**Kick-off: foot-driven lounge rocker**

Garden and patio customers want a lounger that they can rock while lying back with their legs up, when their feet can't reach the ground. We'll build a one-person outdoor lounge rocking chair that the sitter rocks by pushing a footrest. It uses no power. We plan 10,000 a year through large retailers.

What it must do:

- Carry one sitter of 50 to 120 kg, with no permanent bend at 1.5 times the heaviest sitter, lying or sitting.
- Give at least 460 mm of clear width at the hips.
- Rock through at least 25° between firm stops at both ends, and swing back by itself when the feet relax.
- Take 350 N from the feet on the footrest.
- Let the footrest be set for different leg lengths: at least 200 mm of adjustment, in steps of 25 mm or less, with a positive lock.
- Rest still as a lounger when nobody wants to rock, and also stand still in an upright setting, at least 25° further forward.
- Change between all settings without tools.

Limits:

- At rest, no longer than 2.2 m and no wider than 700 mm.
- No heavier than 22 kg.
- It stands on level paving, which it mustn't scratch, and stays out in rain, sun and grit.
- The buyer bolts the main assemblies together at home with hand tools.

The maker is a tube-furniture shop. Its welding is done by hand in jigs, so the torch needs room. Its paint line leaves about 80 µm on every face, so sliding and turning fits must allow for that.

## Design

**1. Loads**

A 120 kg sitter weighs 1,180 N; the test load is 1,770 N. The program rates the footrest at 400 N, a little above the brief, but the bed at only 1,335 N; the ends of the bed, and this rating, must be brought up to the test load. Three cases size the frame:

- *Hips in the bed.* The bed sags about 60 mm (an estimate). With hips 360 mm wide on a 560 mm span, it pulls each side inward with about 590 × 190 / 60 = 1,900 N, three times the vertical load.
- *Sitting down on the thigh slope*, 450 mm ahead of the runners' contact, while a front support stands 713 mm ahead: 1,180 × 450 / 713 = 745 N on that support.
- *Feet*: 350 N on the footrest.

**2. Rocking on runners**

A seat hung on links inside a fixed stand needs a second pair of side frames. Some 4 m more of the frame tube, at 1.26 kg/m, adds 5 kg and breaks the 22 kg limit. So the side frames themselves roll on the floor.

Each runner is an arc of 720 mm radius. Its centre is 740 mm above the floor, higher than the sitter's centre of mass, so gravity brings the chair back without a spring. Straight lengths ahead of the arc stop the forward roll. Behind it the tube rises and hooks down to 4 mm above the floor, which stops a backward tip. Between these stops lie 31°.

**3. Pushing against the floor**

A footrest fixed to the frame can't rock the chair, because the push stays inside it. The footrest therefore sits on a leg that is hinged to the front of the frame and stands on the floor. As the feet push, the leg steepens and lifts the frame. Its foot must travel meanwhile, so it has a wheel: a bought 70 × 24 mm skate wheel with two sealed 608 bearings. The leg is 496 mm from pivot to axle.

**4. The same leg holds the chair still**

Swung back, the leg meets a padded lip on its fork. The wheel then stands 202 mm behind the pivot, so floor load presses the leg harder onto the pad, and no latch is needed. The price is that someone must lift the empty chair's foot end to bring the leg out or tuck it. The pad, 51 mm from the pivot, takes 745 × sin 24° × 496 / 51 = 2,950 N, or 12 MPa on its 12 × 20 mm; at the test load, 18 MPa.

**5. Standing upright**

With the chair rolled onto its straights, a prop under the back swings down past the floor with 5 mm to spare. It stops 9.6° past vertical against the rear cross tube. The chair then stands 29.5° forward. Stowed, the prop is held by friction: three disc springs press nylon saddles against its lugs.

**6. Frame and bed**

- Runners, posts and rails are S355 steel tube, 31.75 × 1.7 mm. Aluminium would save mass, but beside its welds it keeps only about 100 MPa.
- The bed is 1 mm polyester mesh, which drains and dries; cushions would soak. It is sewn into sleeves round the rails, at 560 mm centres.
- Three cross members take the inward pull. Each is a 25.4 mm tube with a strap loop welded to each end. The loops drop over the posts, and an M10 bolt draws each post outward into its loop. The bed is sewn 8 mm too narrow, so these bolts also stretch it.
- The middle cross tube lies 81 mm below the cloth, clear of the 60 mm sag estimated for 120 kg. The load test must show that it stays clear once the mesh has crept.
- The front cross tube carries the leg at its middle and has a 3 mm wall: 745 × 560 / 4 / 1,061 mm³ = 98 MPa in bending, or 147 MPa at the test load.
- An M8 bolt at each post keeps the rail in its saddle.
- Nylon strips, 4 mm thick below the tube, keep steel off the paving. Their screws lie outside the rolling arc.

**7. Setting the footrest**

A friction clamp would need 350 / (2 × 0.15) = 1,170 N of grip on painted tube, and would slip as the paint wears. A spring pin is positive. The leg is a 25.4 mm square tube with 13 holes at 20 mm pitch, and a square slider can't twist on it. The Ø8 pin enters 6.7 mm and lifts 8 mm; in shear it sees 350 / 50 = 7 MPa.

Acetal sleeves line the slider, with 0.36 mm of play, of which the leg's paint takes 0.16. The arm to the footrest is 25.4 × 3 mm tube. At a lever of up to 352 mm, 350 N gives 350 × 352 / 1,061 = 116 MPa.

**8. Pivots**

Paint would jam a close steel joint. The leg turns on polymer bearings round a plated sleeve, 28 mm long. Its fork is formed 28.5 mm wide, so it still passes over the sleeve when painted, and the nut draws the cheeks in. The wheel's fork has the same gap.

**How it is made**

- Tubes: sawn or CNC-bent, then drilled and coped so that the joints close for welding.
- Loops, forks and lugs: stamped; the loops and forks are then folded. There are 60,000 loops a year, which pays for dies. The tight bends need the cold-forming grade, S355MC.
- Threaded plugs and post bushes: cold-formed and welded in, then tapped, since welding would distort a finished thread.
- Pin body turned; plunger headed; spring coiled.
- Bed: laser-cut flat, folded and sewn.
- Strips, sleeves, caps and knob: injection moulded, with draft. Prop bumper: compression moulded in EPDM.
- Steel weldments: MIG-welded in jigs and powder coated, with threads, the pivot bush's bore and the slider's inside masked. Room for the torch isn't shown yet; it has to be checked with the jigs' layout, first at the prop lugs and the stop gusset.
- Bought: wheel, bearings, spacers, fasteners, disc springs, friction saddles.

**Order of assembly**

1. Weld and coat the side frames, cross members, leg and slider with its arm.
2. Screw on the strips and cap the hooks.
3. Drop the cross members over the posts and start the M10 bolts.
4. Feed the rails through the bed and cap them. Bolt them to the posts, then tighten the M10 bolts.
5. Hold the prop between its lugs, slide in the friction saddles, and bolt it with its disc springs.
6. Fit wheel and spacers in the leg's fork. Slide on the footrest assembly and screw in the pin.
7. Press in the pivot bearings, add the sleeve, and bolt the leg to the frame.

The main joints need only hex keys and 13 mm spanners.

**Check against the brief**

| Target | Verdict |
|---|---|
| 120 kg, no set at 1.5 times | Not met at the ends of the bed. Elsewhere to be tested; estimate: up to 280 MPa of 355 with 2,000 N on thighs, hips or back |
| 460 mm clear | Met: 528 mm between the rails, with 490 mm of cloth in the hip bend |
| Rocks 25° between stops | Stops met: 31° apart. That shorter sitters can rock through 25° is still to be shown |
| Returns by itself | To be tested with light and heavy sitters |
| 350 N on the footrest | Pin met by calculation, and the arm for a single push. Fatigue at the arm's weld and in the drilled leg must be worked out before release; slider sleeves, stop pad and front loops to be tested |
| 200 mm in 25 mm steps, locked | Met: 240 mm in 20 mm steps |
| Still as a lounger | To be tested, with the stop pad |
| Still when upright, by 25° | Angle met: 29.5°. Stillness to be tested, as the chair can roll 1.5° further onto its straights |
| No tools for settings | Met: pin, leg and prop are all moved by hand |
| 2.2 m long | Met: 1.99 m as a lounger with the footrest in its top hole, 2.13 m upright, and at most 2.15 m with the leg out |
| 700 mm wide | Met: 615 mm |
| 22 kg | Met as drawn: 19.9 kg. To be weighed again with the braced ends, the leg's foot, and the stronger front loops, front posts, leg and arm |
| Rain, sun, grit; no scratches | To be tested. Only the wheel's bearings are sealed |
| Home assembly | Met: the main joints are bolted, with hex keys and 13 mm spanners |

Weak spots, all still open. The first two hold up release until they are cured, because someone could fall:

- The ends of the bed aren't seats. The rails yield at roughly 600 N on the head crest (an estimate), and a heavy person on the knee crest or calf panel can overload the front loops, the front posts or the tucked leg. People will sit there all the same, so both ends must be braced, and the front loops, front posts and leg strengthened, to carry the 1,770 N test load. The chair also tips over its wheel when someone sits or steps ahead of it, so the leg needs a fixed foot, just off the floor when tucked, that reaches past the footrest and clears its arm in every hole. All this adds mass, and only 2.1 kg is left.
- The footrest isn't a step: its arm yields at about 1,100 N. A 120 kg person who still steps on it weighs 1,180 N, so the arm and the drilled leg, which is no stronger, must both be strengthened, and the slider and stop pad worked out and tested for that load. A 5 mm wall would bring the arm to 1,180 × 352 / 1,391 = 299 MPa, but it adds 0.3 kg to a chair whose foot end is lifted by hand. The arm, the leg and its fixed foot therefore have to be worked out together, for strength and mass. The model still lacks all these changes: the braced ends, the leg's fixed foot, and the stronger front loops, front posts, leg and arm.
- Shorter sitters can't follow the footrest through the whole swing; momentum would have to carry the chair on, which isn't shown. The brief must say which leg lengths count, and the arm's reach and the leg's holes be laid out for them.
- The welds at the rear posts' feet need watching in the load test. Their stress, also under repeated rocking, has to be worked out first, and the joint gusseted if it's too high.

design.py (build123d, millimetres) builds the pieces and their assembly, and ends with product, the parts list, where each made piece names the folder of its shop programs. Its other words: bodies: what moves as one, the first standing still; joins: how the copies of a body hold; joints: a tree, each at 0 in the pose drawn; after: joints that move first; holds_by: the pair that keeps a setting, or hand, or load; lifted: off the floor for this move; stops: copies that meet at the end of a range; rocks: how it rocks; springs: their two ends; order: each copy with the way it comes from, and how far; show: about six seconds of the product at work; along: threaded on before the wire is fixed; prop: only held or worked on; carries: the load of its use; yearly: how many are made in a year; spec: the ratings, loads, sizes and flows of such a product. Part 1 of 2:

FILE: design.py
"""Lounge rocker with foot drive: leg tucked back, prop stowed. The head end is +x."""
from math import acos, asin, atan2, copysign, cos, degrees, hypot, radians, sin, sqrt, tan

from build123d import *


# Stock
INCH = 25.4
BIG, BIG_WALL = 31.75, 1.7  # runners, posts and rails
SMALL, SMALL_WALL = 25.4, 1.5  # cross tubes, footrest and prop
HEAVY_WALL = 3  # the front cross tube, the stub and the arm have the same diameter, but bear more
LEG_W, LEG_WALL, LEG_CORNER = 25.4, 1.5, 2.5
SLIDER_W, SLIDER_WALL, SLIDER_CORNER = 34.925, 3, 5  # its face bears the arm's moment
PLATE_T, FOLD_R = 3.04, 3  # forks, gusset and lugs
M8_HOLE, M10_HOLE, PIVOT_HOLE = 9, 11, 8.3
RAIL_WASHER_D, POST_WASHER_D, WASHER_T, FLAT_WASHER_T = 22, 25, 1.5, 1.6
PIVOT_BOLT_L, PIVOT_THREAD_L = 50, 22

# Side frames. A course lists a tube's straights, and its bends as (degrees, centre-line radius).
WIDTH, RAKE, BEND_R = 560, 11, 100
# The arc's centre lies headward of the sitter, who balances in mid-swing; a tighter heel leads up to the hook
ARC_R, ROCK, ARC_BACK, HEEL = 720, 31, 5, (24, 400)
FRONT_POST, FRONT_R, RUNNER_FLAT = 254, 125, 424
EAR, FOOT_EAR, WELD_GAP = 8, 4, 0.3  # a coped end stops this far short of the axis that it meets; the gap under a post's foot
HOOK = [305, (-90 - ARC_BACK - HEEL[0], BEND_R), 125]  # it ends the backward swing before the leg reaches its dead centre
RUNNER = [FRONT_POST - EAR, (90 - RAKE - ROCK, FRONT_R), RUNNER_FLAT, (ROCK + ARC_BACK, ARC_R), HEEL, *HOOK]
KNEE, HIP, SHOULDER = 54, 53, 31
RAIL = [410, (-KNEE, BEND_R), 382, (HIP, BEND_R), 436, (SHOULDER, BEND_R), 226, (-61, BEND_R), 84]
FRONT_BOLT, HIP_BOLT, REAR_BOLT = 105, 47, 306  # along the calf, degrees round the hip bend, along the back
MIDDLE_TOP, MIDDLE_BEND = 125, 9
CROSS_DROPS = (199, 94, 94)  # cross tubes below the rail: front, middle, rear
AIR_HOLE = 9  # across each runner, at the end of its strip
DRAIN_D, DRAIN_ANGLE = 6, 1.5  # under each post, and through the runner's lowest part and its strip
STRIP_W, STRIP_TREAD, STRIP_T, STRIP_LIP, STRIP_EDGE, STRIP_FLAT = 20, 12, 4, 13.5, 2.5, 410  # hollow to the tube
SCREW_END, SCREW_ANGLE = 20, 3.5  # from each end of the flat, and degrees on the arc: all clear of the rolling part
SLOTS = (10, 0, 10)  # the middle screw fixes the strip; it swells along the outer slots
SCREW_D, SCREW_HEAD, SCREW_SUNK, SCREW_HOLE, SCREW_PILOT = 4.8, 9.3, 0.8, 6, 4
PLUG_H, PLUG_SUNK = 8.5, 2.5  # knurled, and pushed in far enough to leave room for the bead under the saddle
# A post bush is welded round its head, on the post's inner side, and in the recess at its tip
BUSH_D, BUSH_PLAY, BUSH_L, BUSH_HEAD_D, BUSH_HEAD_H = 14, 0.15, 30.3, 18, 2.5

# Cross members
LOOP_H, LOOP_T = 52, 4.76
NOSE_HALF, NOSE_R = 50, 16  # the nose cradles the post
LOOP_FLAT, LOOP_R = 5, 5.5  # a short flat each side of the nose
TOE_IN, TAPER_AT, TAB_H, TAB_L = 5, 2, 24, 20  # the legs close in on the cross tube, and are welded to it by their tabs
CROSS_L = WIDTH - 2 * 25
STUB_RISE, STUB_REACH = 5, 112  # from the front cross tube to the leg's pivot
STACK_W, FORK_PLAY = 28, 0.5  # the pivot sleeve, or the wheel with its spacers; the play takes the coat, and the nut draws the cheeks in
FORK_GAP, FORK_NOSE, FORK_WEB, FORK_DEEP = STACK_W + FORK_PLAY, 14, 34, 25
VENT_D = 6  # in each fork's web: vents the stub and drains the leg
LIP_W, LIP_L, PAD_T, PAD_L = 20, 12, 2, 12  # the tucked leg's stop
GUSSET_L, GUSSET_SNIPE = 20, 4  # backs the lip against the stub
LUG_DROP, LUG_NOSE, LUG_TOP = 50, 14, 6

# Bed
CLOTH_T, CLOTH_GAP, SLEEVE_R, RAMP, CREASE_R, LAP, HEM = 1, 0.1, 16.9, 16, 5, 12, 15
WINDOW_L, WINDOW_IN, WINDOW_R = 76, 35, 12
SLIT, SLEEVE_SHORT = 2, 0.3  # reliefs part the sleeves from the panel's bends
DART_R = 17  # two darts let the sleeves round the shoulder bend
# Each lap is sewn a little further under the panel than drawn. That leaves the bed as much too narrow, and the post bolts stretch it
TAKE_UP = 8

# Leg and footrest
LEAN, LEG_TAIL, AXLE_DROP = 24, 14, 42
HOLE_D, HOLE_FIRST, HOLE_PITCH, HOLES, HOLE_SET = 8.5, 85, 20, 13, 6
PIVOT_BUSH_D, PIVOT_SEAT = 11 / 16 * INCH, 45 / 64 * INCH  # its welds are ground flush, so that the slider passes
PLAIN_BORE, PLAIN_D, PLAIN_L, PLAIN_FLANGE_D, PLAIN_FLANGE_T = 12, 14, 12, 20, 1  # flanged plain bearing, ISO 3547 sizes
PRESS = 0.06  # the bought bearings are this much larger than their seats
PIVOT_PLAY = 0.1  # the bearings turn on a sleeve, which the bolt clamps between the cheeks
WHEEL_D, WHEEL_W, HUB_D, HUB_WALL = 70, 24, 40, 2.8  # inline skate wheel
BEARING_D, BEARING_W, SPACER_D = 22, 7, 12  # 608 bearing
HUB_FLOAT = 0.2  # the nut clamps the inner rings, and leaves the hub's shoulder free
HUB_INSIDE, SPACER_L = WHEEL_W - 2 * BEARING_W, (STACK_W - WHEEL_W) / 2
SLIDER_L, PIN_AT, ARM_AT = 102, 25, 77
LINER_L, LINER_FLANGE, LINER_PLAY = 18, 2, 0.36  # the coat on the tube leaves 0.2 of it
NUB_AT, NUB_L, NUB_W, NUB_H, NUB_HOLE = 14, 4.4, 3.5, 0.8, 6.5
ARM_TOP, FOOT_COPE = 100, 6
ARM = [229, (58, 60), ARM_TOP - FOOT_COPE]
FOOTREST_L, GRIP_D, GRIP_BORE, GRIP_L = 230, 31, 24.2, 100
CAP_H, CAP_L, CAP_WALL = 2.5, 15, 1.1
FINS, FIN_H, FIN_GRIP = (4, 8, 12), 1.2, 0.3
DRAFT = 1

# Pop pin, with heights above the slider's face
BOSS_D, BOSS_H, BODY_THREAD, BODY_PITCH = 23.812, 14, 18, 1.5
BODY_FOOT, BODY_AF, BODY_HEX, BODY_NOSE, BODY_TOP, BODY_BORE, BODY_ROOF = 3, 22.225, 6, 17, 33, 13, 30
RELIEF_D, RELIEF_W, STEM_HOLE = 15.8, 2.5, 6.7
TIP_D, TIP_Z, COLLAR_D, COLLAR_Z, COLLAR_H, PULL = 8, -11.5, 12.8, 4, 4, 8
TIP_SLOT_W, TIP_SLOT_H = 1.2, 1.5  # a screwdriver holds the plunger while the knob goes on
STEM_D, STEM_THREAD, STEM_L, NECK_D, NECK_L = 6.5, 5, 8.5, 3.9, 1.6
SPRING_D, SPRING_WIRE, SPRING_COILS, SPRING_FREE = 12, 1.1, 5, 28
KNOB_D, KNOB_H, KNOB_Z, KNOB_BAND, KNOB_BORE, KNOB_WALL, KNOB_FLATS = 38, 24, 21, 4, 31, 2.5, 10
INSERT_D, INSERT_L = 6, 9

# Prop
PROP_LEG, PROP_TAIL, PROP_R, PROP_DIP = 502, 35, 50, 6  # short enough to swing through while the chair stands on its straights
PROP = [PROP_LEG + PROP_TAIL, (-60, PROP_R), 80, Rot(90, 0, 0), (-90, PROP_R), 130]  # the handle bends away from the sitter's back
BUMPER_H, BUMPER_L = 5, 20
FRICTION_D, FRICTION_T = 20, 1.5  # nylon saddles turn with the prop and rub on the lugs
DISC_D, DISC_BORE, DISC_T, DISC_H, DISCS = 16, 8.2, 0.9, 1, 3  # each 1.25 high when free; in series they give 1000 N over 0.75
LUG_GAP = SMALL + 2 * FRICTION_T  # as the nut draws them in; they are welded 0.5 wider for their coat


def turn(angle):
    """Turns +x upward in the side view."""
    return Rot(0, -angle, 0)


def stations(course):
    """The places between the steps of a course that starts along +x and bends in XZ; a Rot twists it."""
    places = [Location()]
    for step in course:
        if isinstance(step, tuple):
            radius = copysign(step[1], step[0])
            step = Pos(0, 0, radius) * turn(step[0]) * Pos(0, 0, -radius)
        places.append(places[-1] * (step if isinstance(step, Location) else Pos(step, 0, 0)))
    return places


def path(course):
    places = stations(course)
    with BuildLine() as line:
        for step, a, b in zip(course, places, places[1:]):
            if isinstance(step, tuple):
                TangentArc(a.position, b.position, tangent=a.x_axis.direction)
            elif not isinstance(step, Location):
                Line(a.position, b.position)
    return line.wire()


def tube(course, d, wall):
    with BuildPart() as part:
        with BuildSketch(Plane.YZ):
            Circle(d / 2)
            Circle(d / 2 - wall, mode=Mode.SUBTRACT)
        sweep(path=path(course))
    return part.part


def band(course, width, thickness, lift=0):
    with BuildPart() as part:
        with BuildSketch(Plane.YZ), Locations((0, lift)):
            Rectangle(width, thickness)
        sweep(path=path(course))
    return part.part


def bore(d, length, *places):
    """Cuts along z of each place, equally far both ways."""
    with Locations(*places):
        Cylinder(d / 2, length, mode=Mode.SUBTRACT)


def turned(profile):
    """A round piece from its (radius, z) outline."""
    with BuildPart() as part:
        with BuildSketch(Plane.XZ):
            with BuildLine():
                Polyline(profile, close=True)
            make_face()
        revolve(axis=Axis.Z)
    return part.part


def rims(part, z):
    """The round edges at that height."""
    return part.edges().filter_by(GeomType.CIRCLE).filter_by_position(Axis.Z, z - 0.01, z + 0.01)


def ring(outer, inner, length):
    return turned([(inner / 2, 0), (outer / 2, 0), (outer / 2, length), (inner / 2, length)])


def to_arc(place):
    """How far a post runs from that place to the runner's axis, and the runner's place there."""
    way, out = place.x_axis.direction, place.position - ARC_CENTRE.position
    length = -out.dot(way) + sqrt(out.dot(way) ** 2 - out.dot(out) + ARC_R**2)
    return length, on_arc(degrees(asin((out + way * length).X / ARC_R)))


def to_straight(place, start):
    """The same, where the runner goes straight on from start."""
    post = start.inverse() * place
    length = -post.position.Z / post.x_axis.direction.Z
    return length, start * Pos((post * Pos(length, 0, 0)).position)


def on_arc(angle):
    return ARC_CENTRE * turn(angle) * Pos(0, 0, -ARC_R)


# Places in the side view, on the middle plane
ACROSS, ALONG, FLIP = Rot(90, 0, 0), Rot(0, 90, 0), Rot(180, 0, 0)  # z to -y, to +x, to -z
SIDES = [Pos(0, -WIDTH / 2, 0), Pos(0, WIDTH / 2, 0)]
ARC_CENTRE = Pos(0, 0, ARC_R + BIG / 2 + STRIP_T)
RUNNER_AT = on_arc(-ROCK) * stations(RUNNER)[3].inverse()
RAIL_AT = RUNNER_AT * Pos(-EAR, 0, 0) * turn(90) * Pos(-FRONT_BOLT, 0, 0)
BOLT_SPOTS = [Pos(FRONT_BOLT, 0, 0), stations(RAIL[:3] + [(HIP_BOLT, BEND_R)])[-1], stations(RAIL)[4] * Pos(REAR_BOLT, 0, 0)]
POSTS = [RAIL_AT * spot * turn(-90) for spot in BOLT_SPOTS]  # on the rail's axis, x down the post
CROSSES = [post * Pos(drop, 0, 0) for post, drop in zip(POSTS, CROSS_DROPS)]
MIDDLE_AT, REAR_AT = (post * Pos(EAR, 0, 0) for post in POSTS[1:])
MIDDLE_HEAD = [MIDDLE_TOP - EAR, (MIDDLE_BEND, BEND_R)]
MIDDLE_RUN, MIDDLE_FOOT = to_arc(MIDDLE_AT * stations(MIDDLE_HEAD)[-1])
REAR_RUN, REAR_FOOT = to_straight(REAR_AT, RUNNER_AT * stations(RUNNER)[5])
MIDDLE_POST, REAR_POST = MIDDLE_HEAD + [round(MIDDLE_RUN - FOOT_EAR)], [round(REAR_RUN - FOOT_EAR)]
STRIP = [STRIP_FLAT, (ROCK + ARC_BACK, ARC_R)]
STRIP_AT = on_arc((ARC_BACK - ROCK) / 2)
SCREW_SPOTS = [on_arc(-ROCK) * Pos(-x, 0, 0) for x in (STRIP_FLAT - SCREW_END, SCREW_END)] + [on_arc(SCREW_ANGLE)]
SCREW_SEAT = FLIP * Pos(0, 0, BIG / 2 + STRIP_T - SCREW_SUNK)
STUB_AT = Pos(CROSSES[0].position) * turn(180 - STUB_RISE)
FORK_AT = Pos((STUB_AT * Pos(STUB_REACH, 0, 0)).position) * turn(-STUB_RISE)
LEG_AT = Pos(FORK_AT.position) * turn(LEAN - 90) * FLIP  # x down the leg, z out of its holed face
LEG_L = (LEG_AT.position.Z - WHEEL_D / 2) / cos(radians(LEAN))
AXLE_AT = LEG_AT * Pos(LEG_L, 0, 0)
SLIDER_AT = LEG_AT * Pos(HOLE_FIRST + HOLE_SET * HOLE_PITCH - PIN_AT, 0, 0)
PIN = SLIDER_AT * Pos(PIN_AT, 0, SLIDER_W / 2)
ARM_ROOT = SLIDER_AT * Pos(ARM_AT, 0, SLIDER_W / 2) * turn(90)
FOOTREST_AT = ARM_ROOT * stations(ARM)[-1] * Pos(FOOT_COPE, 0, 0)
PROP_PIVOT = CROSSES[2] * Pos(LUG_DROP, 0, 0)
PROP_AT = Pos(PROP_PIVOT.position) * turn(PROP_DIP) * Pos(-PROP_LEG, 0, 0)


def post_holes(drop):
    """Diameter and place of the saddle for the rail and of the seat for the bush."""
    return [(BIG, Pos(-EAR, 0, 0)), (BUSH_D, Pos(drop - EAR, 0, 0) * ACROSS)]


def foot_cope(post, foot):
    return BIG, post.inverse() * foot * Pos(0, 0, WELD_GAP) * ALONG


# Holes and copes through the tubes, each along the z of its place
RUNNER_HOLES = [(d, RUNNER_AT * place) for d, place in post_holes(CROSS_DROPS[0])] + [(AIR_HOLE, on_arc(ARC_BACK) * ACROSS)]
RUNNER_PILOTS = [spot * FLIP * Pos(0, 0, BIG / 2) for spot in SCREW_SPOTS]
RUNNER_DRAINS = [spot * Pos(0, 0, BIG / 2) for spot in (MIDDLE_FOOT, REAR_FOOT, on_arc(DRAIN_ANGLE) * FLIP)]
MIDDLE_HOLES = post_holes(CROSS_DROPS[1]) + [foot_cope(MIDDLE_AT, MIDDLE_FOOT)]
REAR_HOLES = post_holes(CROSS_DROPS[2]) + [foot_cope(REAR_AT, REAR_FOOT)]
RAIL_HOLES = [(M8_HOLE, spot) for spot in BOLT_SPOTS]
STUB_L = STUB_REACH - FORK_WEB - PLATE_T - FOOT_EAR
STUB_HOLES = [(SMALL, Pos(-FOOT_EAR, 0, 0) * ACROSS)]
ARM_HOLES = [(SMALL, stations(ARM)[-1] * Pos(FOOT_COPE, 0, 0) * ACROSS)]
PROP_HOLES = [(PIVOT_HOLE, Pos(PROP_LEG, 0, 0) * ACROSS)]
FOOTREST_HOLES = [(M8_HOLE, Pos(FOOTREST_L / 2, 0, 0))]


def drilled_tube(course, d, wall, holes=()):
    with BuildPart() as part:
        add(tube(course, d, wall))
        for size, place in holes:
            bore(size, 2 * d, place)
    return part.part


def make_runner():
    """Its origin lies on the floor, under the centre of its arc."""
    with BuildPart() as part:
        add(RUNNER_AT * tube(RUNNER, BIG, BIG_WALL))
        for size, place in RUNNER_HOLES:
            bore(size, 2 * BIG, place)
        bore(SCREW_PILOT, BIG / 2, *RUNNER_PILOTS)
        bore(DRAIN_D, BIG / 2, *RUNNER_DRAINS)
    return part.part


def make_middle_post():
    return drilled_tube(MIDDLE_POST, BIG, BIG_WALL, MIDDLE_HOLES)


def make_rear_post():
    return drilled_tube(REAR_POST, BIG, BIG_WALL, REAR_HOLES)


def make_rail():
    return drilled_tube(RAIL, BIG, BIG_WALL, RAIL_HOLES)


def make_front_cross_tube():
    return tube([CROSS_L], SMALL, HEAVY_WALL)


def make_cross_tube():
    return tube([CROSS_L], SMALL, SMALL_WALL)


def make_stub():
    return drilled_tube([STUB_L], SMALL, HEAVY_WALL, STUB_HOLES)


def make_arm():
    return drilled_tube(ARM, SMALL, HEAVY_WALL, ARM_HOLES)


def make_footrest():
    return drilled_tube([FOOTREST_L], SMALL, SMALL_WALL, FOOTREST_HOLES)


def make_prop():
    return drilled_tube(PROP, SMALL, SMALL_WALL, PROP_HOLES)


POST_PLUG_D, ARM_PLUG_D = BIG - 2 * BIG_WALL, SMALL - 2 * HEAVY_WALL


def make_post_plug():
    return ring(POST_PLUG_D, 8, PLUG_H)  # M8


def make_arm_plug():
    return ring(ARM_PLUG_D, 8, PLUG_H)  # M8


BUSH_SKIN = [(BUSH_HEAD_D / 2, -BUSH_HEAD_H), (BUSH_HEAD_D / 2, 0), ((BUSH_D - BUSH_PLAY) / 2, 0), ((BUSH_D - BUSH_PLAY) / 2, BUSH_L)]


def make_post_bush():
    return turned([(5, -BUSH_HEAD_H), *BUSH_SKIN, (5, BUSH_L)])  # M10


def make_pivot_bush():
    return ring(PIVOT_BUSH_D, PLAIN_D, LEG_W)


def make_pivot_sleeve():
    return ring(PLAIN_BORE - PIVOT_PLAY, PIVOT_HOLE, STACK_W)


def make_grip():
    return ring(GRIP_D, GRIP_BORE, GRIP_L)


STRIP_START = STRIP_AT.inverse() * on_arc(-ROCK) * Pos(-STRIP_FLAT, 0, 0)
TREAD = BIG / 2 + STRIP_T


def make_strip():
    """Its origin lies on the runner's axis, in the middle of the arc; its holes run along z, the way its mould opens."""
    half = [(STRIP_TREAD / 2, -TREAD), (STRIP_W / 2, -STRIP_LIP - STRIP_EDGE), (STRIP_W / 2, -STRIP_LIP)]
    mouth = SCREW_HEAD + 2 * STRIP_T
    with BuildPart() as part:
        with BuildSketch(Plane(STRIP_START * Plane.YZ.location)):
            Polygon(*half, *[(-y, z) for y, z in reversed(half)], align=None)
            Circle(BIG / 2, mode=Mode.SUBTRACT)
        sweep(path=STRIP_START * path(STRIP))
        for spot, slot in zip(SCREW_SPOTS, SLOTS):
            seat = Plane(STRIP_AT.inverse() * spot).offset(SCREW_SUNK - TREAD)
            with BuildSketch(seat.offset(-STRIP_T)):
                SlotOverall(slot + mouth, mouth)
            extrude(amount=(mouth - SCREW_D) / 2, taper=45, mode=Mode.SUBTRACT)
            with BuildSketch(Plane(seat.offset(SCREW_HOLE / 2).origin)):
                SlotOverall(slot + SCREW_HOLE, SCREW_HOLE)
            extrude(amount=2 * STRIP_T, both=True, mode=Mode.SUBTRACT)
        bore(DRAIN_D, BIG / 2, Pos((STRIP_AT.inverse() * RUNNER_DRAINS[-1]).position))
    return part.part


FLANK_R = LOOP_R + LOOP_T / 2
NOSE = [(NOSE_HALF, NOSE_R + LOOP_T / 2), LOOP_FLAT, (90 - NOSE_HALF + TOE_IN, FLANK_R)]
LOOP_LEG = (stations(NOSE)[-1].position.X - (SMALL + LOOP_T) / 2 - FLANK_R * (1 - cos(radians(TOE_IN)))) / sin(radians(TOE_IN))
LOOP = NOSE + [LOOP_LEG, (-TOE_IN, FLANK_R), TAB_L]


def make_loop():
    """A strap round a post, which stands along y; its legs run along z, and close in and taper to the tabs."""
    taper, neck, end = (stations(LOOP)[k].position.Z for k in (3, 4, -1))
    with BuildPart() as part:
        add(band(LOOP, LOOP_H, LOOP_T))
        with BuildSketch(Plane.YZ):
            with BuildLine():
                Polyline((0, -LOOP_T), (LOOP_H / 2, -LOOP_T), (LOOP_H / 2, taper + TAPER_AT), (TAB_H / 2, neck), (TAB_H / 2, end), (0, end))
                mirror(about=Plane.YZ)
            make_face()
        extrude(amount=BIG, mode=Mode.INTERSECT)
        mirror(about=Plane.YZ)
        bore(M10_HOLE, BIG, Pos())
    return part.part


def eye(radius, *corners):
    """The outline of a cheek: the hull of its corners and a round end about the origin."""
    (x0, y0), (x1, y1) = corners[0], corners[-1]
    a, b = atan2(y0, x0) + acos(radius / hypot(x0, y0)), atan2(y1, x1) - acos(radius / hypot(x1, y1))
    top, bottom = (radius * cos(a), radius * sin(a)), (radius * cos(b), radius * sin(b))
    with BuildSketch() as outline:
        with BuildLine():
            Polyline(top, *corners, bottom)
            ThreePointArc(bottom, (-radius, 0), top)
        make_face()
    return outline.sketch


def fork(web, low, lip=None):
    """A U with its bolt along y at the origin, and the inside of its web at x = web."""
    with BuildPart() as part:
        with BuildSketch(Plane.XZ):
            add(eye(FORK_NOSE, (web + PLATE_T, FORK_NOSE), (web + PLATE_T, -low), (web - FOLD_R, -low)))
            Circle(PIVOT_HOLE / 2, mode=Mode.SUBTRACT)
        extrude(amount=FORK_GAP, both=True)
        with BuildSketch():
            RectangleRounded(2 * (web + PLATE_T), FORK_GAP + 2 * PLATE_T, FOLD_R + PLATE_T)
            RectangleRounded(2 * web, FORK_GAP, FOLD_R, mode=Mode.SUBTRACT)
        extrude(amount=2 * low, both=True, mode=Mode.INTERSECT)
        if lip:
            add(lip)
        bore(VENT_D, 4 * PLATE_T, Pos(web, 0, 0) * ALONG)
    return part.part


# The lip lies along the tucked leg, one pad away from it.
LIP_ANGLE, LIP_R = LEAN + STUB_RISE, FOLD_R + PLATE_T / 2

LIP_KINK = ((FORK_WEB + PLATE_T / 2) * cos(radians(LIP_ANGLE)) - LEG_W / 2 - PAD_T - PLATE_T / 2) / sin(radians(LIP_ANGLE))
LIP = [LIP_KINK - LIP_R * tan(radians(LIP_ANGLE / 2)), (LIP_ANGLE, LIP_R), LIP_L]
LIP_AT = Pos(FORK_WEB + PLATE_T / 2, 0, 0) * turn(-90)


def make_pivot_fork():
    return fork(FORK_WEB, FORK_DEEP, LIP_AT * band(LIP, LIP_W, PLATE_T))


GUSSET = [(FORK_WEB + PLATE_T + GUSSET_L, -SMALL / 2), (FORK_WEB + PLATE_T + GUSSET_SNIPE, -SMALL / 2), (FORK_WEB + PLATE_T, -SMALL / 2 - GUSSET_SNIPE)]
GUSSET += [(back.X, back.Z) for back in ((LIP_AT * place * Pos(0, 0, PLATE_T / 2)).position for place in stations(LIP)[1:])]

def make_gusset():
    with BuildPart() as part:
        with BuildSketch():
            Polygon(*GUSSET, align=None)
        extrude(amount=PLATE_T)
    return part.part


def make_wheel_fork():
    return fork(AXLE_DROP - PLATE_T, FORK_NOSE)


def make_pad():
    with BuildPart() as part:
        with BuildSketch():
            Rectangle(PAD_L, LIP_W)
        extrude(amount=PAD_T)
    return part.part


LUG_CORNERS = [(LUG_DROP - LUG_TOP, LUG_NOSE + 2), (LUG_DROP - LUG_TOP, -LUG_NOSE - 2)]


def make_lug():
    with BuildPart() as part:
        with BuildSketch():
            add(eye(LUG_NOSE, *LUG_CORNERS))
            Circle(PIVOT_HOLE / 2, mode=Mode.SUBTRACT)
            with Locations((LUG_DROP, 0)):
                Circle(SMALL / 2, mode=Mode.SUBTRACT)
        extrude(amount=PLATE_T)
    return part.part


def box_tube(width, wall, corner, start, end):
    with BuildPart() as part:
        with BuildSketch(Plane.YZ.offset(start)):
            RectangleRounded(width, width, corner)
            RectangleRounded(width - 2 * wall, width - 2 * wall, corner - wall, mode=Mode.SUBTRACT)
        extrude(amount=end - start)
    return part.part


LEG_HOLES = [Pos(HOLE_FIRST + k * HOLE_PITCH, 0, LEG_W / 2) for k in range(HOLES)]


def make_rocker_tube():
    with BuildPart() as part:
        add(box_tube(LEG_W, LEG_WALL, LEG_CORNER, -LEG_TAIL, LEG_L - AXLE_DROP))
        bore(HOLE_D, LEG_W / 2, *LEG_HOLES)
        bore(PIVOT_SEAT, 2 * LEG_W, ACROSS)
    return part.part


# The plunger's hole and the arm's vent in the face, the sleeves' catches in the back
SLIDER_HOLES = [(HOLE_D, Pos(x, 0, SLIDER_W / 2)) for x in (PIN_AT, ARM_AT)] + [(NUB_HOLE, Pos(x, 0, -SLIDER_W / 2) * FLIP) for x in (NUB_AT, SLIDER_L - NUB_AT)]


def make_slider():
    with BuildPart() as part:
        add(box_tube(SLIDER_W, SLIDER_WALL, SLIDER_CORNER, 0, SLIDER_L))
        for size, place in SLIDER_HOLES:
            bore(size, SLIDER_W / 2, place)
    return part.part


def make_liner():
    """The flange lies below z = 0, the sleeve above; a ramped nub snaps into the slider's back."""
    outer, inner = SLIDER_W - 2 * SLIDER_WALL - 0.05, LEG_W + LINER_PLAY
    with BuildPart() as part:
        with BuildSketch():
            RectangleRounded(SLIDER_W, SLIDER_W, SLIDER_CORNER)
        extrude(amount=-LINER_FLANGE)
        with BuildSketch():
            RectangleRounded(outer, outer, SLIDER_CORNER - SLIDER_WALL)
        extrude(amount=LINER_L, taper=DRAFT / 2)
        with BuildSketch(Plane.XY.offset(LINER_L)):
            RectangleRounded(inner, inner, LEG_CORNER - 1)
        extrude(amount=-LINER_L - LINER_FLANGE, taper=-DRAFT / 2, mode=Mode.SUBTRACT)
        with BuildSketch(Plane.XZ):
            with BuildLine():
                Polyline((outer / 2 - 0.5, NUB_AT - NUB_L / 2), (outer / 2 + NUB_H, NUB_AT - NUB_L / 2), (outer / 2 + NUB_H, NUB_AT - NUB_L / 4), (outer / 2 - 0.5, NUB_AT + NUB_L / 2), close=True)
            make_face()
        extrude(amount=NUB_W / 2, both=True)
    return part.part


def cap(d, tube_bore):
    """A ribbed insert: its head lies above z = 0, and three thin fins bend over in the tube."""
    shank, tip = tube_bore / 2 - FIN_H, tube_bore / 2 + FIN_GRIP
    fins = [point for z in FINS for point in ((shank, 0.5 - z), (tip, 0.3 - z), (tip, -0.2 - z), (shank, -0.7 - z))]
    inner = shank - CAP_WALL
    with BuildPart() as part:
        add(turned([(0, CAP_H), (d / 2, CAP_H), (d / 2, 0), (tube_bore / 2, 0), (shank, -0.3), *fins, (shank, -CAP_L),
                    (inner, -CAP_L), (inner - CAP_L * tan(radians(DRAFT)), CAP_H - CAP_WALL), (0, CAP_H - CAP_WALL)]))
        fillet(rims(part, CAP_H), CAP_H / 2)
        fillet(rims(part, CAP_H - CAP_WALL), CAP_WALL / 2)
    return part.part


def make_large_cap():
    return cap(BIG, BIG - 2 * BIG_WALL)


def make_small_cap():
    return cap(SMALL, SMALL - 2 * SMALL_WALL)


def make_bumper():
    shank = SMALL / 2 - SMALL_WALL + FIN_GRIP
    with BuildPart() as part:
        add(turned([(0, BUMPER_H), (SMALL / 2, BUMPER_H), (SMALL / 2, 0), (shank, 0), (shank, 3 - BUMPER_L), (shank - 1, -BUMPER_L),
                    (shank - BUMPER_H, -BUMPER_L), (shank - BUMPER_H - 0.5, -1), (0, -1)]))
        fillet(rims(part, BUMPER_H), BUMPER_H / 2)
    return part.part


def make_pin_boss():
    return ring(BOSS_D, BODY_THREAD, BOSS_H)  # M18 x 1.5


def make_pin_body():
    with BuildPart() as part:
        with BuildSketch(Plane.XY.offset(BOSS_H)):
            RegularPolygon(BODY_AF / 2, 6, major_radius=False)
        extrude(amount=BODY_HEX)
        add(turned([(0, BODY_FOOT), (BODY_THREAD / 2 - 1, BODY_FOOT), (BODY_THREAD / 2, BODY_FOOT + 1), (BODY_THREAD / 2, BOSS_H - RELIEF_W),  # M18 x 1.5
                    (RELIEF_D / 2, BOSS_H - RELIEF_W), (RELIEF_D / 2, BOSS_H), (BODY_NOSE / 2, BOSS_H), (BODY_NOSE / 2, BODY_TOP - 0.5), (BODY_NOSE / 2 - 0.5, BODY_TOP), (0, BODY_TOP)]))
        bore(BODY_BORE, 2 * BODY_ROOF, Pos())
        bore(STEM_HOLE, 2 * BODY_TOP, Pos())
    return part.part


SPRING_SEAT, PULL_STOP = COLLAR_Z + COLLAR_H, BODY_ROOF - PULL
PLUNGER_TIP = [(0, TIP_Z), (TIP_D / 2 - 1, TIP_Z), (TIP_D / 2, TIP_Z + 1), (TIP_D / 2, COLLAR_Z), (COLLAR_D / 2, COLLAR_Z),
               (COLLAR_D / 2, SPRING_SEAT), (TIP_D / 2, SPRING_SEAT), (TIP_D / 2, PULL_STOP)]
PLUNGER_STEM = [(STEM_D / 2, PULL_STOP), (STEM_D / 2, BODY_TOP)]


def make_plunger():
    neck, end = BODY_TOP + NECK_L, BODY_TOP + STEM_L
    with BuildPart() as part:
        add(turned(PLUNGER_TIP + PLUNGER_STEM + [(NECK_D / 2, BODY_TOP), (NECK_D / 2, neck), (STEM_THREAD / 2, neck), (STEM_THREAD / 2, end), (0, end)]))  # M5
        with BuildSketch(Plane.XY.offset(TIP_Z)):
            Rectangle(2 * TIP_D, TIP_SLOT_W)
        extrude(amount=TIP_SLOT_H, mode=Mode.SUBTRACT)
    return part.part


def make_spring():
    return ring(SPRING_D, SPRING_D - 2 * SPRING_WIRE, BODY_ROOF - SPRING_SEAT)


def make_knob():
    seat, roof, band_z = BODY_TOP - KNOB_Z, KNOB_H - KNOB_WALL, KNOB_H - KNOB_BAND
    with BuildPart() as part:
        with BuildSketch(Plane.XY.offset(band_z)):
            Circle(KNOB_D / 2)
        extrude(amount=KNOB_BAND, taper=DRAFT)
        fillet(rims(part, KNOB_H), 1.5)
        with BuildSketch(Plane.XY.offset(band_z)):
            RegularPolygon(KNOB_D / 2 - 0.2, KNOB_FLATS)
        extrude(amount=-band_z, taper=DRAFT)
        with BuildSketch():
            Circle(KNOB_BORE / 2)
        extrude(amount=roof, taper=DRAFT, mode=Mode.SUBTRACT)
        with BuildSketch(Plane.XY.offset(seat)):
            Circle(INSERT_D / 2 + KNOB_WALL - 0.5)
        extrude(amount=roof - seat, taper=-DRAFT)
        fillet(rims(part, roof), 0.8)
        bore(INSERT_D, 2 * INSERT_L, Pos(0, 0, seat))
    return part.part


# The bed follows the rail, but takes the shoulder bend as two folds with a short sleeve between them.
DART = (SHOULDER / 2, DART_R)
DART_RUN = (BEND_R - DART_R) * tan(radians(SHOULDER / 4))
BED = RAIL[:4] + [RAIL[4] + DART_RUN, DART, 2 * DART_RUN, DART, RAIL[6] + DART_RUN] + RAIL[7:]
CLOTH_LIFT = (CLOTH_T + CLOTH_GAP) / 2
RAMP_L = (SLEEVE_R * cos(radians(RAMP)) - CLOTH_LIFT - CREASE_R * (1 - cos(radians(RAMP)))) / sin(radians(RAMP))
SLEEVE = [SLIT / 2, (RAMP, CREASE_R), RAMP_L, (-180 - 2 * RAMP, SLEEVE_R), RAMP_L, (RAMP, CREASE_R), LAP]
SEAM_Y = WIDTH / 2 - (CREASE_R + SLEEVE_R) * sin(radians(RAMP)) - RAMP_L * cos(radians(RAMP))
PANEL_Y = SEAM_Y - SLEEVE[0]
WINDOWS = {0: [FRONT_BOLT], 4: [-6, REAR_BOLT]}  # straight of the bed: places along it
HEM_FOLD, HEM_W = [(-180, 1.5 * CLOTH_T), HEM], 2 * (SEAM_Y - LAP - SLIT)


def sleeve(length, windows):
    """The edge of one straight, folded round the rail and lapped under the panel."""
    with BuildPart() as part:
        add(Pos(length / 2, PANEL_Y, CLOTH_LIFT) * Rot(0, 0, 90) * band(SLEEVE, length - 2 * SLEEVE_SHORT, CLOTH_T))
        for x in windows:
            with BuildSketch(), Locations((x, WIDTH / 2)):
                RectangleRounded(WINDOW_L, 2 * WINDOW_IN, WINDOW_R)
            extrude(amount=BIG, both=True, mode=Mode.SUBTRACT)
        mirror(about=Plane.XZ)
    return part.part


def make_bed():
    places = stations(BED)
    with BuildPart() as part:
        add(band(BED, 2 * PANEL_Y, CLOTH_T, CLOTH_LIFT))
        for k, step in enumerate(BED):
            if k % 2 == 0:
                add(places[k] * sleeve(step, WINDOWS.get(k, [])))
            elif step != DART:  # at an open bend the panel reaches on toward the rail
                slit = copysign(degrees(SLIT / BEND_R), step[0])
                add(places[k] * stations([(slit, BEND_R)])[-1] * band([(step[0] - 2 * slit, BEND_R)], WIDTH - 2 * WINDOW_IN, CLOTH_T, CLOTH_LIFT))
        for end in (Rot(0, 0, 180), places[-1]):
            add(end * Pos(0, 0, CLOTH_LIFT) * band(HEM_FOLD, HEM_W, CLOTH_T))
    return part.part


# Bought parts


def button_bolt(d, length):
    """ISO 7380"""
    with BuildPart() as part:
        with BuildSketch(Plane.XZ):
            with BuildLine():
                Polyline((0.35 * d, 0.55 * d), (0, 0.55 * d), (0, -length), (d / 2, -length), (d / 2, 0), (0.875 * d, 0), (0.875 * d, 0.1 * d))
                RadiusArc((0.35 * d, 0.55 * d), (0.875 * d, 0.1 * d), d)
            make_face()
        revolve(axis=Axis.Z)
        with BuildSketch(Plane.XY.offset(0.55 * d)):
            RegularPolygon((d / 2 + 1) / 2, 6, major_radius=False)
        extrude(amount=-0.33 * d, mode=Mode.SUBTRACT)
    return part.part


def hexagon(height):
    with BuildPart() as part:
        with BuildSketch():
            RegularPolygon(6.5, 6, major_radius=False)
        extrude(amount=height)
        add(turned([(0, 0), (6.5, 0), (7.9, 0.8), (7.9, height - 0.8), (6.5, height), (0, height)]), mode=Mode.INTERSECT)
    return part.part


def make_hex_bolt():
    with BuildPart() as part:
        add(hexagon(5.3))
        Cylinder(4, PIVOT_BOLT_L, align=(Align.CENTER, Align.CENTER, Align.MAX))
    return part.part


def make_lock_nut():
    with BuildPart() as part:
        add(hexagon(6.8))
        add(turned([(0, 6.8), (6.1, 6.8), (5.2, 9.2), (0, 9.2)]))
        Hole(4)
    return part.part


def make_disc_spring():
    return turned([(DISC_D / 2, 0), (DISC_D / 2, DISC_T), (DISC_BORE / 2, DISC_H), (DISC_BORE / 2, DISC_H - DISC_T)])


def make_friction_washer():
    """Its saddle lies on a tube along x."""
    with BuildPart() as part:
        add(ring(FRICTION_D, 8.4, LUG_GAP / 2))
        bore(SMALL, 2 * FRICTION_D, ALONG)
    return part.part


def make_plain_bearing():
    bore_r, skin, end = PLAIN_BORE / 2, (PLAIN_D + PRESS) / 2, PLAIN_FLANGE_T - PLAIN_L
    return turned([(bore_r, end), (skin, end), (skin, 0), (PLAIN_FLANGE_D / 2, 0), (PLAIN_FLANGE_D / 2, PLAIN_FLANGE_T), (bore_r, PLAIN_FLANGE_T)])


def make_hub():
    """Two bearing seats with a shoulder between them, a web and a rim."""
    seat, shoulder, face, web = (BEARING_D - PRESS) / 2, (HUB_INSIDE - HUB_FLOAT) / 2, WHEEL_W / 2, HUB_WALL / 2
    boss, rim = seat + HUB_WALL, HUB_D / 2 - HUB_WALL
    half = [(seat - 1.5, shoulder), (seat, shoulder), (seat, face), (boss, face), (boss, web), (rim, web), (rim, face), (HUB_D / 2, face)]
    return turned(half + [(r, -z) for r, z in reversed(half)])


def make_tyre():
    flank, face = (WHEEL_D - WHEEL_W) / 2, WHEEL_W / 2
    with BuildPart() as part:
        with BuildSketch(Plane.XZ):
            with BuildLine():
                ThreePointArc((flank, face), (WHEEL_D / 2, 0), (flank, -face))
                Polyline((flank, face), (HUB_D / 2, face), (HUB_D / 2, -face), (flank, -face))
            make_face()
        revolve(axis=Axis.Z)
    return part.part


def make_strip_screw():
    with BuildPart() as part:
        add(turned([(0, 0), (SCREW_HEAD / 2, 0), (SCREW_D / 2, (SCREW_D - SCREW_HEAD) / 2), (SCREW_D / 2, -16), (0, -16)]))
        with BuildSketch():
            Rectangle(4.6, 1)
            Rectangle(1, 4.6)
        extrude(amount=-2.5, mode=Mode.SUBTRACT)
    return part.part


def curved_washer(d, hole, course):
    """Its underside touches z = 0 and follows the course both ways."""
    with BuildPart() as part:
        add(band(course, d, WASHER_T, WASHER_T / 2))
        mirror(about=Plane.YZ)
        Cylinder(d / 2, d, mode=Mode.INTERSECT)
        Hole(hole / 2)
    return part.part


def across(place, y):
    """A place y to the viewer's side of the middle, with z pointing that way."""
    return place * Pos(0, -y, 0) * ACROSS


def both(*places):
    return [side * place for side in SIDES for place in places]


# Outward from each post, at its cross tube
OUTWARD = [side * cross * Rot(roll, 0, 0) * Rot(0, 0, 90) for side, roll in zip(SIDES, (90, -90)) for cross in CROSSES]
CROSS_ENDS = [cross * Pos(0, -CROSS_L / 2, 0) * Rot(0, 0, 90) for cross in CROSSES]
# In the hip bend the washer bridges the rail's hollow side.
HIP_LIFT = BEND_R - BIG / 2 - sqrt((BEND_R - BIG / 2) ** 2 - (RAIL_WASHER_D / 2) ** 2)
SADDLES = both(*[RAIL_AT * spot * Pos(0, 0, BIG / 2 + lift) * Rot(0, 0, 90) for spot, lift in zip(BOLT_SPOTS, (0, HIP_LIFT, 0))])
SADDLES += [FOOTREST_AT * ALONG * Pos(0, 0, SMALL / 2)]
PIVOTS = [(Pos(FORK_AT.position), FORK_GAP / 2 + PLATE_T), (Pos(AXLE_AT.position), FORK_GAP / 2 + PLATE_T), (Pos(PROP_PIVOT.position) * Rot(0, 0, 180), LUG_GAP / 2 + PLATE_T)]
FOOT_ENDS = [across(FOOTREST_AT * Rot(roll, 0, 0), FOOTREST_L / 2) for roll in (0, 180)]
BEARINGS = [across(AXLE_AT, y) for y in (HUB_INSIDE / 2, -WHEEL_W / 2)]
DISC_STACK = [across(*PIVOTS[2]) * Pos(0, 0, FLAT_WASHER_T + (k + k % 2) * DISC_H) * Rot(180 * k, 0, 0) for k in range(DISCS)]

if __name__ == "__main__":
    runner, middle_post, rear_post, rail, strip = make_runner(), make_middle_post(), make_rear_post(), make_rail(), make_strip()
    post_plug, post_bush, cross_tube, loop, lug = make_post_plug(), make_post_bush(), make_cross_tube(), make_loop(), make_lug()
    large_cap, small_cap, liner, grip, spacer = make_large_cap(), make_small_cap(), make_liner(), make_grip(), ring(SPACER_D, PIVOT_HOLE, SPACER_L)
    plain_bearing, friction_washer, disc_spring = make_plain_bearing(), make_friction_washer(), make_disc_spring()
    rail_bolt, post_bolt, hex_bolt, lock_nut, strip_screw = button_bolt(8, 50), button_bolt(10, 50), make_hex_bolt(), make_lock_nut(), make_strip_screw()
    rail_washer = curved_washer(RAIL_WASHER_D, 8.4, [(-60, BIG / 2)])
    post_washer = curved_washer(POST_WASHER_D, 10.5, [(-NOSE_HALF, NOSE_R + LOOP_T)])
    washer, inner_ring, outer_ring = ring(16, 8.4, FLAT_WASHER_T), ring(12.5, 8, BEARING_W), ring(BEARING_D, 13, BEARING_W)
    assembly = Compound(children=[
        *[side * runner for side in SIDES],  # Runner
        *[place * middle_post for place in both(MIDDLE_AT)],  # Middle post
        *[place * rear_post for place in both(REAR_AT)],  # Rear post
        *[place * Pos(BIG / 2 + PLUG_SUNK, 0, 0) * ALONG * post_plug for place in both(*POSTS)],  # Post plug
        *[place * Pos(0, 0, -BIG / 2) * post_bush for place in OUTWARD],  # Post bush
        *[place * strip for place in both(STRIP_AT)],  # Strip
        *[place * SCREW_SEAT * strip_screw for place in both(*SCREW_SPOTS)],  # Strip screw
        CROSS_ENDS[0] * make_front_cross_tube(),  # Front cross tube-1
        *[place * cross_tube for place in CROSS_ENDS[1:]],  # Cross tube
        *[place * Pos(0, 0, (BIG + LOOP_T) / 2) * FLIP * loop for place in OUTWARD],  # Loop
        *[place * Pos(0, 0, BIG / 2 + LOOP_T) * post_washer for place in OUTWARD],  # Post washer
        *[place * Pos(0, 0, BIG / 2 + LOOP_T + WASHER_T) * post_bolt for place in OUTWARD],  # Post bolt
        STUB_AT * Pos(FOOT_EAR, 0, 0) * make_stub(),  # Stub-1
        FORK_AT * make_pivot_fork(),  # Pivot fork-1
        across(FORK_AT, -PLATE_T / 2) * make_gusset(),  # Stop gusset-1
        FORK_AT * LIP_AT * stations(LIP)[-1] * Pos(-PAD_L / 2, 0, -PLATE_T / 2 - PAD_T) * make_pad(),  # Stop pad-1
        *[across(PROP_PIVOT * turn(180), y) * lug for y in (LUG_GAP / 2, -LUG_GAP / 2 - PLATE_T)],  # Prop lug
        *[place * rail for place in both(RAIL_AT)],  # Rail
        RAIL_AT * make_bed(),  # Bed-1
        *[place * ALONG * large_cap for place in both(RAIL_AT * turn(180), RAIL_AT * stations(RAIL)[-1], RUNNER_AT * stations(RUNNER)[-1])],  # Large cap
        *[place * rail_washer for place in SADDLES],  # Saddle washer

        *[place * Pos(0, 0, WASHER_T) * rail_bolt for place in SADDLES],  # Saddle bolt
        LEG_AT * make_rocker_tube(),  # Rocker tube-1
        across(LEG_AT, -LEG_W / 2) * make_pivot_bush(),  # Pivot bush-1

        *[across(LEG_AT * Rot(roll, 0, 0), LEG_W / 2) * plain_bearing for roll in (180, 0)],  # Pivot bearing
        across(LEG_AT, -STACK_W / 2) * make_pivot_sleeve(),  # Pivot sleeve-1
        AXLE_AT * turn(180) * make_wheel_fork(),  # Wheel fork-1
        across(AXLE_AT, 0) * make_hub(),  # Wheel hub-1
        across(AXLE_AT, 0) * make_tyre(),  # Tyre-1
        *[place * inner_ring for place in BEARINGS],  # Bearing inner ring
        *[place * outer_ring for place in BEARINGS],  # Bearing outer ring
        across(AXLE_AT, -HUB_INSIDE / 2) * ring(SPACER_D, PIVOT_HOLE, HUB_INSIDE),  # Bearing spacer-1
        *[across(AXLE_AT, y) * spacer for y in (-STACK_W / 2, WHEEL_W / 2)],  # Spacer
        *[across(place * FLIP, y) * hex_bolt for place, y in PIVOTS],  # Hex bolt
        *[across(place, y) * washer for place, y in PIVOTS],  # Washer
        *[place * disc_spring for place in DISC_STACK],  # Disc spring
        *[across(place, y + FLAT_WASHER_T + disc) * lock_nut for (place, y), disc in zip(PIVOTS, (0, 0, DISCS * DISC_H))],  # Lock nut
        SLIDER_AT * make_slider(),  # Slider-1
        *[SLIDER_AT * end * ALONG * liner for end in (Pos(), Pos(SLIDER_L, 0, 0) * Rot(0, 0, 180))],  # Slider sleeve
        ARM_ROOT * make_arm(),  # Arm-1
        FOOTREST_AT * Pos(-SMALL / 2 - PLUG_SUNK - PLUG_H, 0, 0) * ALONG * make_arm_plug(),  # Arm plug-1
        FOOTREST_AT * ALONG * Rot(0, 0, 90) * Pos(-FOOTREST_L / 2, 0, 0) * make_footrest(),  # Footrest-1
        *[place * Pos(0, 0, -GRIP_L) * grip for place in FOOT_ENDS],  # Grip
        *[place * small_cap for place in FOOT_ENDS + [PROP_AT * stations(PROP)[-1] * ALONG]],  # Small cap
        PIN * make_pin_boss(),  # Pin boss-1
        PIN * make_pin_body(),  # Pin body-1
        PIN * make_plunger(),  # Plunger-1
        PIN * Pos(0, 0, SPRING_SEAT) * make_spring(),  # Pin spring-1
        PIN * Pos(0, 0, KNOB_Z) * make_knob(),  # Knob-1
        PIN * Pos(0, 0, BODY_TOP) * FLIP * ring(INSERT_D, STEM_THREAD, -INSERT_L),  # Knob insert-1
        PROP_AT * make_prop(),  # Prop-1
        PROP_AT * turn(180) * ALONG * make_bumper(),  # Bumper-1
        *[PROP_AT * Pos(PROP_LEG, 0, 0) * Rot(roll, 0, 0) * friction_washer for roll in (90, -90)],  # Friction washer
    ])

PAINT, BLACK, PLATED = "#cfd2d4 paint", "black plastic", "zinc steel"
WIRE = "cold-heading steel C10C"
BEARING = "sealed ball bearing 608-2RS"  # greased for life, with a rubber lip seal in each face against rain and grit
WHEEL = f"inline skate wheel {WHEEL_D} x {WHEEL_W}, polyurethane 85A, for two 608-2RS bearings"


def made(material, finish, *names, **more):
    return {name: {"folder": name.lower().replace(" ", "_"), "material": material, "finish": finish, **more} for name in names}


def thread(d, pitch, start, end, male=False):
    return [{"male": male, "d": d, "pitch": pitch, "from": [0, 0, start], "to": [0, 0, end]}]


def copies(name, *numbers):
    return [f"{name}-{n}" for n in numbers]


def way(place, x=0, y=0, z=0):
    return list((place * Pos(x, y, z)).position - place.position)


def put(names, place=Pos(), x=0, y=0, z=0):
    """They come in along x, y, z of that place, from so far out."""
    travel = hypot(x, y, z)
    return {"put": names, "from": way(place, x / travel, y / travel, z / travel), "travel": travel} if travel else {"put": names}


def side_frame(side):
    """Steps for one side: 0 is the near one."""
    n, k = side + 1, 3 * side
    steps = [put([f"Runner-{n}"]), put([f"Middle post-{n}"], z=40), put([f"Rear post-{n}"], POSTS[2], x=-40)]
    steps += [put([f"Post plug-{k + i + 1}"], post, x=-30) for i, post in enumerate(POSTS)]
    steps += [put(copies("Post bush", k + 1, k + 2, k + 3), y=-40 if side else 40), put([f"Strip-{n}"], STRIP_AT, z=-30)]
    steps += [put([f"Strip screw-{k + i + 1}"], spot, z=-30) for i, spot in enumerate(SCREW_SPOTS)]
    return steps + [put([f"Large cap-{k + 3}"], RUNNER_AT * stations(RUNNER)[-1], x=20)]


CROSS_TUBES = ["Front cross tube-1", *copies("Cross tube", 1, 2)]


def cross_member(n, *more):
    return {"group": f"cross member {n}", "steps": [put([CROSS_TUBES[n - 1]]), put([f"Loop-{n}"], y=-60), put([f"Loop-{n + 3}"], y=60), *more]}


def bolted(n, side=1, *spring):
    return [put([f"Hex bolt-{n}"], y=60 * side), *[put([name], y=-20 * side) for name in (f"Washer-{n}", *spring, f"Lock nut-{n}")]]


ACTUATOR = ["Slider-1", "Arm-1", "Arm plug-1", "Pin boss-1", "Pin body-1", "Pin spring-1", "Footrest-1", "Saddle washer-7", "Saddle bolt-7"]
ACTUATOR += copies("Slider sleeve", 1, 2) + copies("Grip", 1, 2) + copies("Small cap", 1, 2)
PROP_UP, PROP_DOWN, ON_PROP, LEG_OUT, LEG_UP = -0.5, 64.1, 29.5, 143, 186
SLIDER_TOP = HOLE_FIRST + HOLE_SET * HOLE_PITCH - PIN_AT - LINER_FLANGE
SLIDE_UP, SLIDE_DOWN = FORK_NOSE - SLIDER_TOP, LEG_L - AXLE_DROP - SLIDER_TOP - SLIDER_L - 2 * LINER_FLANGE


def rocked(rock, seconds=0.25):
    pivot = (ARC_CENTRE * turn(rock) * ARC_CENTRE.inverse() * LEG_AT).position
    slant = acos((pivot.Z - WHEEL_D / 2) / LEG_L)
    rolled = pivot.X - ARC_CENTRE.position.Z * radians(rock) - LEG_L * sin(slant) - (LEG_AT.position.X - LEG_L * sin(radians(LEAN)))
    return {"move": {"rock": rock, "leg": LEAN + rock + degrees(slant), "wheel": degrees(2 * rolled / WHEEL_D - slant) + LEAN}, "seconds": seconds, "steady": True}


product = {
    "name": "Lounge rocker with foot drive",
    "yearly": 10000,
    "pieces": {
        **made("structural steel S355", PAINT, "Runner", "Middle post", "Rear post", "Rail", "Front cross tube", "Cross tube", "Stub", "Arm", "Footrest", "Prop",
               "Rocker tube", "Slider", "Pivot bush", "Stop gusset", "Prop lug"),
        **made("structural steel S355", PAINT, "Loop", "Pivot fork", "Wheel fork"),  # bent tight, so of cold-forming strip S355MC (EN 10149-2)
        **made(WIRE, PAINT, "Post plug", "Arm plug", threads=thread(8, 1.25, 0, PLUG_H)),
        **made(WIRE, PAINT, "Post bush", threads=thread(10, 1.5, -BUSH_HEAD_H, BUSH_L)),
        **made(WIRE, PLATED, "Pivot sleeve"),
        **made("mild steel S235", PAINT, "Pin boss", threads=thread(BODY_THREAD, BODY_PITCH, 0, BOSS_H)),
        **made("free-cutting steel 11SMnPb30", PLATED, "Pin body", threads=thread(BODY_THREAD, BODY_PITCH, BODY_FOOT, BOSS_H - RELIEF_W, True)),
        **made("stainless steel 304", "stainless steel", "Plunger", threads=thread(STEM_THREAD, 0.8, BODY_TOP + NECK_L, BODY_TOP + STEM_L, True)),
        **made("stainless steel 304", "stainless steel", "Pin spring"),
        **made("fabric", "#ecebe6 fabric", "Bed"),  # uncoated, solution-dyed polyester mesh, whose laps and hems are sewn to its own panel
        **made("rubber EPDM", "black rubber", "Bumper"),
        **made("foam", "black foam", "Grip"),
        **made("LDPE", BLACK, "Large cap", "Small cap", flexible=True),  # thin shells whose fins bend over
        **made("acetal (POM)", BLACK, "Slider sleeve"),
        **made("PA6", BLACK, "Strip", "Stop pad", "Knob"),
        "Wheel hub": {"bought": WHEEL, "material": "PA6-GF30", "finish": BLACK, "grams": 20},
        "Tyre": {"bought": WHEEL, "material": "TPU", "finish": "black rubber", "grams": 60},
        "Bearing spacer": {"bought": "skate bearing spacer 8.3 x 12 x 10", "material": "steel", "finish": PLATED, "grams": 5},
        "Spacer": {"bought": "spacer ring 8.3 x 12 x 2", "material": "steel", "finish": PLATED, "grams": 1},
        "Pivot bearing": {"bought": "flanged dry-running polymer plain bearing 12 x 14 x 12", "material": "acetal (POM)", "finish": BLACK, "grams": 1},
        "Friction washer": {"bought": "nylon saddle washer 8.4 x 20 for 25.4 tube", "material": "PA6", "finish": BLACK, "grams": 1},
        "Saddle bolt": {"bought": "ISO7380 M8x50, thread lock", "finish": "zinc flake steel"},
        "Post bolt": {"bought": "ISO7380 M10x50, thread lock", "finish": "zinc flake steel"},
        "Hex bolt": {"bought": f"part-threaded hexagon bolt ISO 4014 M8x{PIVOT_BOLT_L} 8.8", "material": "steel", "finish": "zinc flake steel", "grams": 23,
                     "threads": thread(8, 1.25, PIVOT_THREAD_L - PIVOT_BOLT_L, -PIVOT_BOLT_L, True)},
        "Lock nut": {"bought": "ISO7040 M8"},
        "Washer": {"bought": "ISO7089 M8"},
        "Disc spring": {"bought": "disc spring DIN 2093 A16, 16 x 8.2 x 0.9, 1000 N", "material": "spring steel", "finish": "zinc flake steel", "grams": 1},
        "Knob insert": {"bought": f"INSERT M5x{INSERT_L}"},
        "Bearing inner ring": {"bought": BEARING, "material": "bearing steel 100Cr6", "finish": "steel", "grams": 4},
        "Bearing outer ring": {"bought": BEARING, "material": "bearing steel 100Cr6", "finish": "steel", "grams": 8},
        "Saddle washer": {"bought": "curved washer 8.4 x 22", "material": "steel", "finish": PLATED, "grams": 4},
        "Post washer": {"bought": "curved washer 10.5 x 25", "material": "steel", "finish": PLATED, "grams": 5},
        "Strip screw": {"bought": "countersunk cross-recess tapping screw ISO 7050 ST4.8x16", "material": "steel", "finish": PLATED, "grams": 2.5,
                        "threads": thread(SCREW_D, -1.6, -2.5, -16, True)},
    },
    "bodies": {
        "frame": ["Runner-1"],
        "leg": ["Rocker tube-1", "Pivot bush-1", "Wheel fork-1", "Hex bolt-2", "Washer-2", "Lock nut-2", "Bearing spacer-1",
                *copies("Spacer", 1, 2), *copies("Bearing inner ring", 1, 2), *copies("Pivot bearing", 1, 2)],
        "wheel": ["Wheel hub-1", "Tyre-1", *copies("Bearing outer ring", 1, 2)],
        "actuator": ACTUATOR,
        "plunger": ["Plunger-1", "Knob-1", "Knob insert-1"],
        "prop": ["Prop-1", "Bumper-1", "Small cap-3", *copies("Friction washer", 1, 2)],
    },
